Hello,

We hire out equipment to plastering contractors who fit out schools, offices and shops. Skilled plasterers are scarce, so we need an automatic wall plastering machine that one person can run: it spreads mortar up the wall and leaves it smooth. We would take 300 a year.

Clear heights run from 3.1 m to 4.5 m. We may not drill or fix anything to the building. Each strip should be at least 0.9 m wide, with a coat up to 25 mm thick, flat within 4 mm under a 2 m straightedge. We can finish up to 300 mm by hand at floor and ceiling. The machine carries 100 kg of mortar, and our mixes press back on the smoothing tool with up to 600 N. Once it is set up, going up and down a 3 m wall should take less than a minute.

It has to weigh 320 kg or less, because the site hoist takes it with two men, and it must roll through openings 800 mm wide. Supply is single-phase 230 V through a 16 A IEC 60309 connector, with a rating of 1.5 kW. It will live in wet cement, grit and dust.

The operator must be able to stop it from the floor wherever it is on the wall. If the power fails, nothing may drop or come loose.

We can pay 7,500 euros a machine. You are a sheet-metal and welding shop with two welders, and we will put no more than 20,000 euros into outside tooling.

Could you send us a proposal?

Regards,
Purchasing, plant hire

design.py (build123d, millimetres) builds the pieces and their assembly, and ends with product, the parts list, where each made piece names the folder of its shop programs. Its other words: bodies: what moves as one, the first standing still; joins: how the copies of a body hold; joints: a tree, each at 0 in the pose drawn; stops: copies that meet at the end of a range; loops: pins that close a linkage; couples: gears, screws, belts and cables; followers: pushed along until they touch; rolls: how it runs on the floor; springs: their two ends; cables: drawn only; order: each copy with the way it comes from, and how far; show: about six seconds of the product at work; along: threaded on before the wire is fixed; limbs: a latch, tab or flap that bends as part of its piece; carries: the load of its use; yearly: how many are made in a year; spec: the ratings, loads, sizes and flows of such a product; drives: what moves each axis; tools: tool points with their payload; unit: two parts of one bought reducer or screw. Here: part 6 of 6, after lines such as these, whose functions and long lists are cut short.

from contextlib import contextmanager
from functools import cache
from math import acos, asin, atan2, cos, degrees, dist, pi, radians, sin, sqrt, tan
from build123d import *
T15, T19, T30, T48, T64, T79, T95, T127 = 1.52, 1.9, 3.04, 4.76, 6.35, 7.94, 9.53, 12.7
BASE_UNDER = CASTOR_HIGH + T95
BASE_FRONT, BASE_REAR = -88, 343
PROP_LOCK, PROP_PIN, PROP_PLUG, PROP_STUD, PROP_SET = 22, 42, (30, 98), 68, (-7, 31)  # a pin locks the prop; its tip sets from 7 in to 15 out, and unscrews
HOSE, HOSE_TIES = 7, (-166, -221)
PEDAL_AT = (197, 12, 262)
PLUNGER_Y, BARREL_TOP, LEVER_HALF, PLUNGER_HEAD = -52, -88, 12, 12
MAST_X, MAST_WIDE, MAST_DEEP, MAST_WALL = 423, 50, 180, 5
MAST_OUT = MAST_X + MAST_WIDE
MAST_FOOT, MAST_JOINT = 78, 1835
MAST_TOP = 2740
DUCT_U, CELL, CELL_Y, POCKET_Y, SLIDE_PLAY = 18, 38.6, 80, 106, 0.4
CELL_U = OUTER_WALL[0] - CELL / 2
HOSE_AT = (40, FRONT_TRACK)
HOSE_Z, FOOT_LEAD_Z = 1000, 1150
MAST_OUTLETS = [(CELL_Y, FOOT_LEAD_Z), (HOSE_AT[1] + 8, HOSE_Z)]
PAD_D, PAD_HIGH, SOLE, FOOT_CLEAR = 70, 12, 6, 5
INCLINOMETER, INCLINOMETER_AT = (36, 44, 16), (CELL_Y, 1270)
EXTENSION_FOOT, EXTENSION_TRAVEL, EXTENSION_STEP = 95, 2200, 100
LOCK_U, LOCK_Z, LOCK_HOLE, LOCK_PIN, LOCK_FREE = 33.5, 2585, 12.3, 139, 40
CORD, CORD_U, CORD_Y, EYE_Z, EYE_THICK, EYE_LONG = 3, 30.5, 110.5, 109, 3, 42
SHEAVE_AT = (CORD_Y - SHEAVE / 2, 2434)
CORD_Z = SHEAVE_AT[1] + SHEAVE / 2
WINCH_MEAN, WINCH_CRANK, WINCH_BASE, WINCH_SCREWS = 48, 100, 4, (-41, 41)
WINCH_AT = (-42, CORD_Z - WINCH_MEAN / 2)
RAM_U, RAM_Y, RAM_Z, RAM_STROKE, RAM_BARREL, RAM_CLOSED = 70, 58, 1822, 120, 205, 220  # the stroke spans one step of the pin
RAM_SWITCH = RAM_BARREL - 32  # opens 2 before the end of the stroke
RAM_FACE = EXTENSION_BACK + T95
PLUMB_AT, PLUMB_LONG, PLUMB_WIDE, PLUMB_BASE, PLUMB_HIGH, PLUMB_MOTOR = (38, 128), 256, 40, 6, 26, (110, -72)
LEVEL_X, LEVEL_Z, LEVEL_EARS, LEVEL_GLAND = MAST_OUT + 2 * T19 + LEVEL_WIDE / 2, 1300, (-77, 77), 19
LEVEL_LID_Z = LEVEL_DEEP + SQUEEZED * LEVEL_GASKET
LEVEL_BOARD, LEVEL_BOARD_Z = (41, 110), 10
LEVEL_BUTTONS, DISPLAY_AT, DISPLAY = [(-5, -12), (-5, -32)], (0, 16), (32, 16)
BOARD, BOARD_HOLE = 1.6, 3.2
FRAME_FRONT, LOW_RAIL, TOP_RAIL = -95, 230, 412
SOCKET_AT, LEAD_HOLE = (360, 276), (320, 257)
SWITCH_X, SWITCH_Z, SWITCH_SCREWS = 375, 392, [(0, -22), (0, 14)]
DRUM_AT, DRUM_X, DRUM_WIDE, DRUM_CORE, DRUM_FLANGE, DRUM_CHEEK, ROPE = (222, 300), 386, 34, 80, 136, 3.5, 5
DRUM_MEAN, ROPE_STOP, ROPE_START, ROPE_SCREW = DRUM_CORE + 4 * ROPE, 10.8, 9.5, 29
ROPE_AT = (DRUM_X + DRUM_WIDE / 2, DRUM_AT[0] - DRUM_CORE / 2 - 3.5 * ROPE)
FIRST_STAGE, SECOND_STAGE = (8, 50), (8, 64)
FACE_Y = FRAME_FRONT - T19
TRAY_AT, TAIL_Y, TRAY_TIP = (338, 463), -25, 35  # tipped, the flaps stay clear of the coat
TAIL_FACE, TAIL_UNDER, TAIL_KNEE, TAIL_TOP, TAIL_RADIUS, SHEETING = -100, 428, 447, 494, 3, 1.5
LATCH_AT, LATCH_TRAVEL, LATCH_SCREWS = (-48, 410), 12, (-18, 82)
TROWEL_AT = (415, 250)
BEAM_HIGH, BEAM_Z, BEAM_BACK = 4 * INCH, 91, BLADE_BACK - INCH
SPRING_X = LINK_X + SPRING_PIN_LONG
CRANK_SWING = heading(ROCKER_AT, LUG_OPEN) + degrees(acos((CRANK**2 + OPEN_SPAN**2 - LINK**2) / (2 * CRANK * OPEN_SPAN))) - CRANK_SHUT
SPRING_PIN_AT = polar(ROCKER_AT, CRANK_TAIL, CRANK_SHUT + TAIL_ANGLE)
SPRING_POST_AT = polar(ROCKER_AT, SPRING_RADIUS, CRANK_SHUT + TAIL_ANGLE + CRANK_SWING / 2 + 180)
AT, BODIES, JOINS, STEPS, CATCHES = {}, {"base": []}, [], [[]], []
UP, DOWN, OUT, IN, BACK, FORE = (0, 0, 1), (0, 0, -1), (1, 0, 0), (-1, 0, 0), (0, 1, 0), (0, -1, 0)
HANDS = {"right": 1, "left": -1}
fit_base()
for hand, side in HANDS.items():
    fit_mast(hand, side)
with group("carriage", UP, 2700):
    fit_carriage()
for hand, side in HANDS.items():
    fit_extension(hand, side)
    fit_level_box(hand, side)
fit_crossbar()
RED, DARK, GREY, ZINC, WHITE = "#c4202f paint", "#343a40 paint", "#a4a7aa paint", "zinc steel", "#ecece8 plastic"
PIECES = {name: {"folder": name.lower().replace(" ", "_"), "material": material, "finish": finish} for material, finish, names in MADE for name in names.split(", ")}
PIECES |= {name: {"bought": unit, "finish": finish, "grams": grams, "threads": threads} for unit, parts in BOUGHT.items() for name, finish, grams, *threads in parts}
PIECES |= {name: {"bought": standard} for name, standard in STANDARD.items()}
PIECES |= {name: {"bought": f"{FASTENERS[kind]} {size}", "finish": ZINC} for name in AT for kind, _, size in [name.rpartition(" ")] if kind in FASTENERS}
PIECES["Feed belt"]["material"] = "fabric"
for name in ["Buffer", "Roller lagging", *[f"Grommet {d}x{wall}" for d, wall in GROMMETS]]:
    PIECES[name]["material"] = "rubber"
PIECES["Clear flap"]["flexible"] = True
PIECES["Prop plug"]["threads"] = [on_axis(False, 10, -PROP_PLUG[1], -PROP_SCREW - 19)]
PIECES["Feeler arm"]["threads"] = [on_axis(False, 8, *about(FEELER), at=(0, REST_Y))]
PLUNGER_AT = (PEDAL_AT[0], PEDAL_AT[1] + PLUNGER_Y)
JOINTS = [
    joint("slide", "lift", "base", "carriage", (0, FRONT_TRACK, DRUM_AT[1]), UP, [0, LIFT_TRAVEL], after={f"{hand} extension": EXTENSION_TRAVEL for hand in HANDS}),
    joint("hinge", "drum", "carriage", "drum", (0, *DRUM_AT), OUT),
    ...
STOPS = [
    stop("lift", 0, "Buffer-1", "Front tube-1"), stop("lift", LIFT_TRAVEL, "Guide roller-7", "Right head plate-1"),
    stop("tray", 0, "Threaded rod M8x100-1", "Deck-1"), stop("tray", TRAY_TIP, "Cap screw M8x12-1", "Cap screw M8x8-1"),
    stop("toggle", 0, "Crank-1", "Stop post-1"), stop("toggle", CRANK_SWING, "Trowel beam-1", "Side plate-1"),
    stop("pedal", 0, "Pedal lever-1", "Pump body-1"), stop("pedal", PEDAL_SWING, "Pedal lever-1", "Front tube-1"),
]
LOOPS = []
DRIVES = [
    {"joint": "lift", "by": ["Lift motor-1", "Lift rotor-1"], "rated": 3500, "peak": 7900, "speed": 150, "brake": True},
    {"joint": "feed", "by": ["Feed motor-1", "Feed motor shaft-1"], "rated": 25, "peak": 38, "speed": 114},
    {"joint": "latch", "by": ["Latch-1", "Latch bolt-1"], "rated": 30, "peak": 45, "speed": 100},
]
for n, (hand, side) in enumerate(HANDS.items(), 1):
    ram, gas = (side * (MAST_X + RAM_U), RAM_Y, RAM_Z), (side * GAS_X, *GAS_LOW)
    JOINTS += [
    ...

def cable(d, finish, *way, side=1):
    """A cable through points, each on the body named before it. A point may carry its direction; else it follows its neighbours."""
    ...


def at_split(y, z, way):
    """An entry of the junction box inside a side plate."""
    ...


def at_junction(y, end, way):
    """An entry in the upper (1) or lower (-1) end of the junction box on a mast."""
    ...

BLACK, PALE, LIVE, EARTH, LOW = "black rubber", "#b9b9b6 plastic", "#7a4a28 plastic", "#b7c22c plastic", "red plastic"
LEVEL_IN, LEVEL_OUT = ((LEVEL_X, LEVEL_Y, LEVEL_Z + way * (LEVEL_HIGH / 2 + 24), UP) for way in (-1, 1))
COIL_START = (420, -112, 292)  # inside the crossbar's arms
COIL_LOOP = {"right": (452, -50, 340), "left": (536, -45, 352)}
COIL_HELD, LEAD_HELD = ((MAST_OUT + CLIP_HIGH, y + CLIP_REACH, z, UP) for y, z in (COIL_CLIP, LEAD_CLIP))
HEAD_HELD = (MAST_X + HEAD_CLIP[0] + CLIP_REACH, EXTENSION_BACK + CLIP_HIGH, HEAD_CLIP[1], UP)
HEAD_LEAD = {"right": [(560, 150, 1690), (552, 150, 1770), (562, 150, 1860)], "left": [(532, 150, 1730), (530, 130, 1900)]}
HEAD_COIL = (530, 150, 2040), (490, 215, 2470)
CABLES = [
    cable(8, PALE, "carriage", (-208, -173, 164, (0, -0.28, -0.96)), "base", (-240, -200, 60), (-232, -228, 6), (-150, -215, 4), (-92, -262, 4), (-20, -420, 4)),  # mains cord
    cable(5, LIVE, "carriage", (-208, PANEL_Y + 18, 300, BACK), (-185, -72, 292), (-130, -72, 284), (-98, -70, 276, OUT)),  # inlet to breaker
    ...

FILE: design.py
for hand, side in HANDS.items():
    ram_x, hose_x, cell_x, coil = MAST_X + RAM_U, MAST_X + HOSE_AT[0], MAST_X + CELL_U, COIL_LOOP[hand]
    level = lambda x, y, z=LEVEL_BOARD_Z + BOARD: (LEVEL_X + side * x, MAST_DEEP - z, LEVEL_Z + y)
    low, top = level(0, -58, LEVEL_GLAND), level(0, 58, LEVEL_GLAND)
    plumb_motor = (MAST_X + PLUMB_AT[0], PLUMB_AT[1] + PLUMB_MOTOR[0], MAST_TOP + T95 + PLUMB_MOTOR[1])
    pump = [(265, 2, 112, OUT), (345, 12, 84)] if side > 0 else [(-129, -83, 112, OUT), (0, -86, 122), *[(-x, BASE_FRONT, BASE_UNDER - HOSE / 2, OUT) for x in HOSE_TIES], (270, -24, 136), (345, 10, 84)]
    cord_x, hose_coil = MAST_X + CORD_U, (ram_x + 3, 21)
    CABLES += [cable(*way, side=side) for way in (
        (ROPE, "blackened steel", "{hand} extension", (*ROPE_AT, MAST_TOP + T95 - 62, DOWN), "carriage", (*ROPE_AT, DRUM_AT[1], DOWN)),
        (ROPE, "blackened steel", "carriage", (*ROPE_AT, DRUM_AT[1], DOWN), "drum", (ROPE_AT[0], DRUM_AT[0], DRUM_AT[1] - DRUM_AT[0] + ROPE_AT[1], BACK)),
        (CORD, "steel", "{hand} extension", (cord_x, CORD_Y, EYE_Z + EYE_LONG, UP), "base", (cord_x, CORD_Y, SHEAVE_AT[1], UP), (cord_x, SHEAVE_AT[0], CORD_Z, FORE), (cord_x, WINCH_AT[0], CORD_Z, FORE),
         "{hand} winch", (cord_x, WINCH_AT[0] - WINCH_MEAN / 2, WINCH_AT[1], DOWN)),  # winch rope
        (6, BLACK, "carriage", at_split(-10, -18, IN), (333, 8, 288, FORE), (350, -24, 280), (SOCKET_AT[0], -52, SOCKET_AT[1], FORE), (SOCKET_AT[0], FACE_Y + 9, SOCKET_AT[1], FORE)),  # to the connector
        (4, PALE, "carriage", (SWITCH_X, FRAME_FRONT - 12, SWITCH_Z - 41, DOWN), (352, -114, 312), (326, -122, 276), (LEAD_HOLE[0], FACE_Y - 4, LEAD_HOLE[1], BACK), (316, -45, 264), (320, 12, 304), at_split(-10, 0, OUT)),  # tray switch
        (6, BLACK, "carriage", (SOCKET_AT[0], FACE_Y - 32, SOCKET_AT[1], FORE), (388, -152, 278), (*COIL_START, (0.5, 0.8, 0.3))),
        (24, BLACK, "carriage", (*COIL_START, (0.5, 0.8, 0.3)), "base", (*coil, (0.2 * side, 0.3, 1)), (496, 0, 600), (496, 18, 700), (494, 30, 920)),  # coiled cable, 5 m drawn out
        (6, BLACK, "base", (494, 30, 920, UP), COIL_HELD, at_junction(0, -1, UP)),
        (6, BLACK, "base", at_junction(13, 1, UP), (496, 126, 1160), LEVEL_IN, low, level(-5, -49)),
        (4, BLACK, "base", at_junction(-13, 1, UP), (488, 66, 1170, UP), (MAST_OUT + 10, INCLINOMETER_AT[0] - 10, INCLINOMETER_AT[1] - INCLINOMETER[1] / 2, UP)),  # inclinometer
        (4, PALE, "base", low, level(13, -40, 20), level(16, -25)),  # its bus pair
        (4, PALE, "base", level(10, 20, LEVEL_LID_Z - 6), level(16, 24)),  # display
        *[(1.2, PALE, "base", level(x + 6, y + pole, 25), level(12, to + pole, 21), level(16, to + pole)) for (x, y), to in zip(LEVEL_BUTTONS, (6, -3)) for pole in (-1, 1)],
        (4, BLACK, "base", low, level(6, -49)),  # its foot pair
        (4, BLACK, "base", (cell_x, CELL_Y, MAST_FOOT - T79 + 290, UP), (cell_x, CELL_Y, FOOT_LEAD_Z - 30, UP), (MAST_OUT - 2, CELL_Y, FOOT_LEAD_Z, OUT), (487, 81, 1134, DOWN), at_junction(0, 1, DOWN)),  # foot actuator
        (4, BLACK, "base", level(6, 49), top),  # plumb pair
        (5, WHITE, "base", level(-6, 49), top, LEVEL_OUT, (492, 158, 1490), LEAD_HELD, *HEAD_LEAD[hand], HEAD_COIL[0]),  # head lead
        (18, WHITE, "base", HEAD_COIL[0], "{hand} extension", HEAD_COIL[1]),  # its coiled length, 3 m drawn out
        (5, WHITE, "{hand} extension", HEAD_COIL[1], HEAD_HELD, (*plumb_motor, UP)),  # plumb motor
        (4, BLACK, "{hand} extension", (*plumb_motor, DOWN), (ram_x - 8, 236, 2000), (ram_x, 236, RAM_Z + 18, DOWN)),  # and on to the pressure switch
        (3, BLACK, "{hand} extension", (ram_x, RAM_FACE - 30, RAM_Z + 17, UP), "{hand} ram", (ram_x, RAM_Y + 20, RAM_Z + RAM_SWITCH, FORE)),  # and the ram's end switch, in series with it
        (HOSE, BLACK, "base", *pump, (415, 28, 40), (448, 32, 38), (hose_x, 32, MAST_FOOT - 12, UP), (hose_x, 32, 200, UP), (450, 36, HOSE_Z - 40, UP), (MAST_OUT - 2, *MAST_OUTLETS[1], (1, 0, 0.5)), (*hose_coil, HOSE_Z + 60, UP)),  # oil hose
        (35, BLACK, "base", (*hose_coil, HOSE_Z + 60, UP), "{hand} extension", (*hose_coil, 1690, UP)),  # its coiled length of 5 mm microbore, wound on a radius of 15, 3 m drawn out
        (5, BLACK, "{hand} extension", (*hose_coil, 1690, UP), (512, 36, 1746), (514, 84, 1806), (ram_x + 7, RAM_FACE - 64, RAM_Z - 2, BACK)),  # to the accumulator
        (5, BLACK, "{hand} extension", (ram_x - 3, RAM_FACE - 64, RAM_Z + 10, FORE), "{hand} ram", (ram_x, RAM_Y + 26, RAM_Z + 48, FORE)),  # and on to the ram
    )]


def both_sides(name, value):
    return {f"{hand} {name}": value for hand in HANDS}


product = {
    "name": "Twin-mast wall plastering machine",
    "yearly": 300,
    "pieces": PIECES,
    "bodies": BODIES,
    "joins": JOINS,
    "joints": JOINTS,
    "stops": STOPS,
    "loops": LOOPS,
    "couples": [
        {"follows": "drum", "drive": "lift", "ratio": 360 / (pi * DRUM_MEAN), "cable": True},  # the drums drive, and wind their ropes in four layers
        *[{"follows": f"{hand} winch", "drive": f"{hand} extension", "ratio": 360 / (pi * WINCH_MEAN), "cable": True} for hand in HANDS],
        {"follows": "countershaft", "drive": "drum", "ratio": -SECOND_STAGE[1] / SECOND_STAGE[0], "between": ["Reducer countershaft-1", "Reducer output-1"], "unit": True},
        {"follows": "lift rotor", "drive": "countershaft", "ratio": -FIRST_STAGE[1] / FIRST_STAGE[0], "between": ["Lift rotor-1", "Reducer countershaft-1"], "unit": True},
        {"follows": "head roller", "drive": "feed", "ratio": -1, "between": ["Gear hub-1", "Feed pinion-1"]},
        {"follows": "tail roller", "drive": "head roller", "between": ["Roller lagging-1", "Roller lagging-2"], "belt": "Feed belt-1"},
    ],
    "followers": [
        {"joint": "trip rod", "between": ["Trip foot-1", "Trip roller outer ring-1"], "toward": -1},
        {"joint": "overtravel switch", "between": ["Limit switch plunger-1", "Right head plate-1"], "toward": 1},
        {"joint": "plunger", "between": ["Pump plunger-1", "Pedal lever-1"], "toward": -1},
        *[{"joint": f"{hand} tray switch", "between": [f"Limit switch plunger-{n + 1}", f"Hex bolt M6x45-{n}"], "toward": 1} for n, hand in enumerate(HANDS, 1)],
    ],
    "limbs": [{"name": "flap", "of": "Clear flap-1", "box": [[-300, -120, -200], [200, 5, -12]], "at": (0, FACE_Y - 1, TOP_RAIL - 12), "axis": IN, "range": [0, 45]}],
    "springs": [
        {"copy": "Pedal spring-1", "from": ["base", (*PLUNGER_AT, PEDAL_AT[2] + BARREL_TOP)], "to": ["plunger", (*PLUNGER_AT, PEDAL_AT[2] - LEVER_HALF - PLUNGER_HEAD)]},
        {"copy": "Toggle spring-1", "from": ["carriage", (SPRING_X, *SPRING_POST_AT)], "to": ["crank", (SPRING_X, *SPRING_PIN_AT)]},
    ],
    # It is rolled with the props folded and the extensions in; then it stands to 11 degrees toward the wall with the tray open, and to 16 the other way.
    "rolls": {"along": BACK, "wheels": [[f"wheel {n}", f"Castor tyre-{n}"] for n in range(1, 5)]},
    "drives": DRIVES,
    "tools": [{"on": "Tray bed-1", "at": (0, (TRAY_AT[0] + TAIL_Y) / 2, TAIL_TOP), "payload_kg": 100}],
    "carries": [{"on": ["Tray bed-1"], "newtons": 1000}],  # the mortar lies on the belt, which slides over the bed
    # 230 V, 16 A: inlet > breaker > contactor > inverter > lift motor (6.1 A, 4 x 1.5 mm2), and breaker > power supply.
    #   Earth goes to a tag on the mounting plate, whose bolts bond the box and the frame, and on to a tag on the panel.
    # 24 V, 15 A: power supply > fan, and > contactor > controller board, which makes its own 5 V, 0.1 A. Its fused switches feed the feed motor (3.3 A), vibrator (2.1 A),
    #   brake (1.2 A), latch (1 A) and lamps. The encoder, the level and run buttons, both tray switches and the top and floor sensors come to its inputs, the last four by the side looms.
    #   The brake's current also passes the inverter's brake relay, so either of the two closes it. The inverter has its own enable and fault wires, and the overtravel switch breaks its up limit.
    # 24 V, fused 5 A, and RS-485 to each mast: side loom > junction box > connector > coiled cable > junction box > inclinometer and level board, whose two bridges drive
    #   the foot actuator (3 A, 4 A peak) and the plumb slide (1 A); it reads the accumulator's pressure switch and the ram's end switch in series. Levelling and plastering never run together.
    # Contactor's coil: supply > 1 A fuse > mushroom stop on the left mast > panel's stop > either start button, or its own fourth pole; four cores of the left coiled cable carry this.
    #   Either stop, or a broken core, drops it: inverter and boards lose their supply, the brake closes, and the rams stay loaded behind their valves. Nothing starts again by itself.
    #   After a stop, the mast's start button and a level box's buttons bring the carriage down from the floor.
    "cables": CABLES,
    "order": STEPS[0],
    "show": [
        {"move": both_sides("prop pin", PROP_PIN), "seconds": 0.1},
        {"move": both_sides("prop", 20), "seconds": 0.2},
        {"move": {"roll": 120, "toggle": CRANK_SWING}, "seconds": 0.6},
        {"move": {**both_sides("prop", 0), **both_sides("foot", FOOT_CLEAR), **both_sides("lock pin", LOCK_FREE)}, "seconds": 0.3},
        {"move": {**both_sides("prop pin", 0), **both_sides("extension", 4 * EXTENSION_STEP)}, "seconds": 0.6},
        {"move": both_sides("lock pin", 0), "seconds": 0.1},
        {"move": {**both_sides("ram", 100), "pedal": 26}, "seconds": 0.4},
        {"move": {**both_sides("plumb", 40), "pedal": 0}, "seconds": 0.3},
        {"move": {"lift": 2100, "feed": 900}, "seconds": 1.6},
        {"move": {"lift": 2160, "feed": 930, "latch": LATCH_TRAVEL}, "seconds": 0.1},
        {"move": {"lift": 2480, "feed": 1020, "tray": TRAY_TIP}, "seconds": 0.4},
        {"move": {"lift": 2620, "feed": 1080, "tray": 16}, "seconds": 0.3},
        {"move": {"lift": 2680, "toggle": 0, "tray": 10}, "seconds": 0.3},
        {"move": {"lift": 2480, "tray": TRAY_TIP}, "seconds": 0.3},
        {"move": {"lift": 0}, "seconds": 1.4},
        {"move": {"tray": 0}, "seconds": 0.3},
        {"move": {"latch": 0}, "seconds": 0.1},
    ],
    "spec": {"grams": 290000, "volts": 230, "watts": 1500, "loads": [{"on": "Trowel blade-1", "newtons": 600, "way": FORE, "at": (0, TROWEL_AT[0] + 30, TROWEL_AT[1] + BEAM_Z)}]},
}
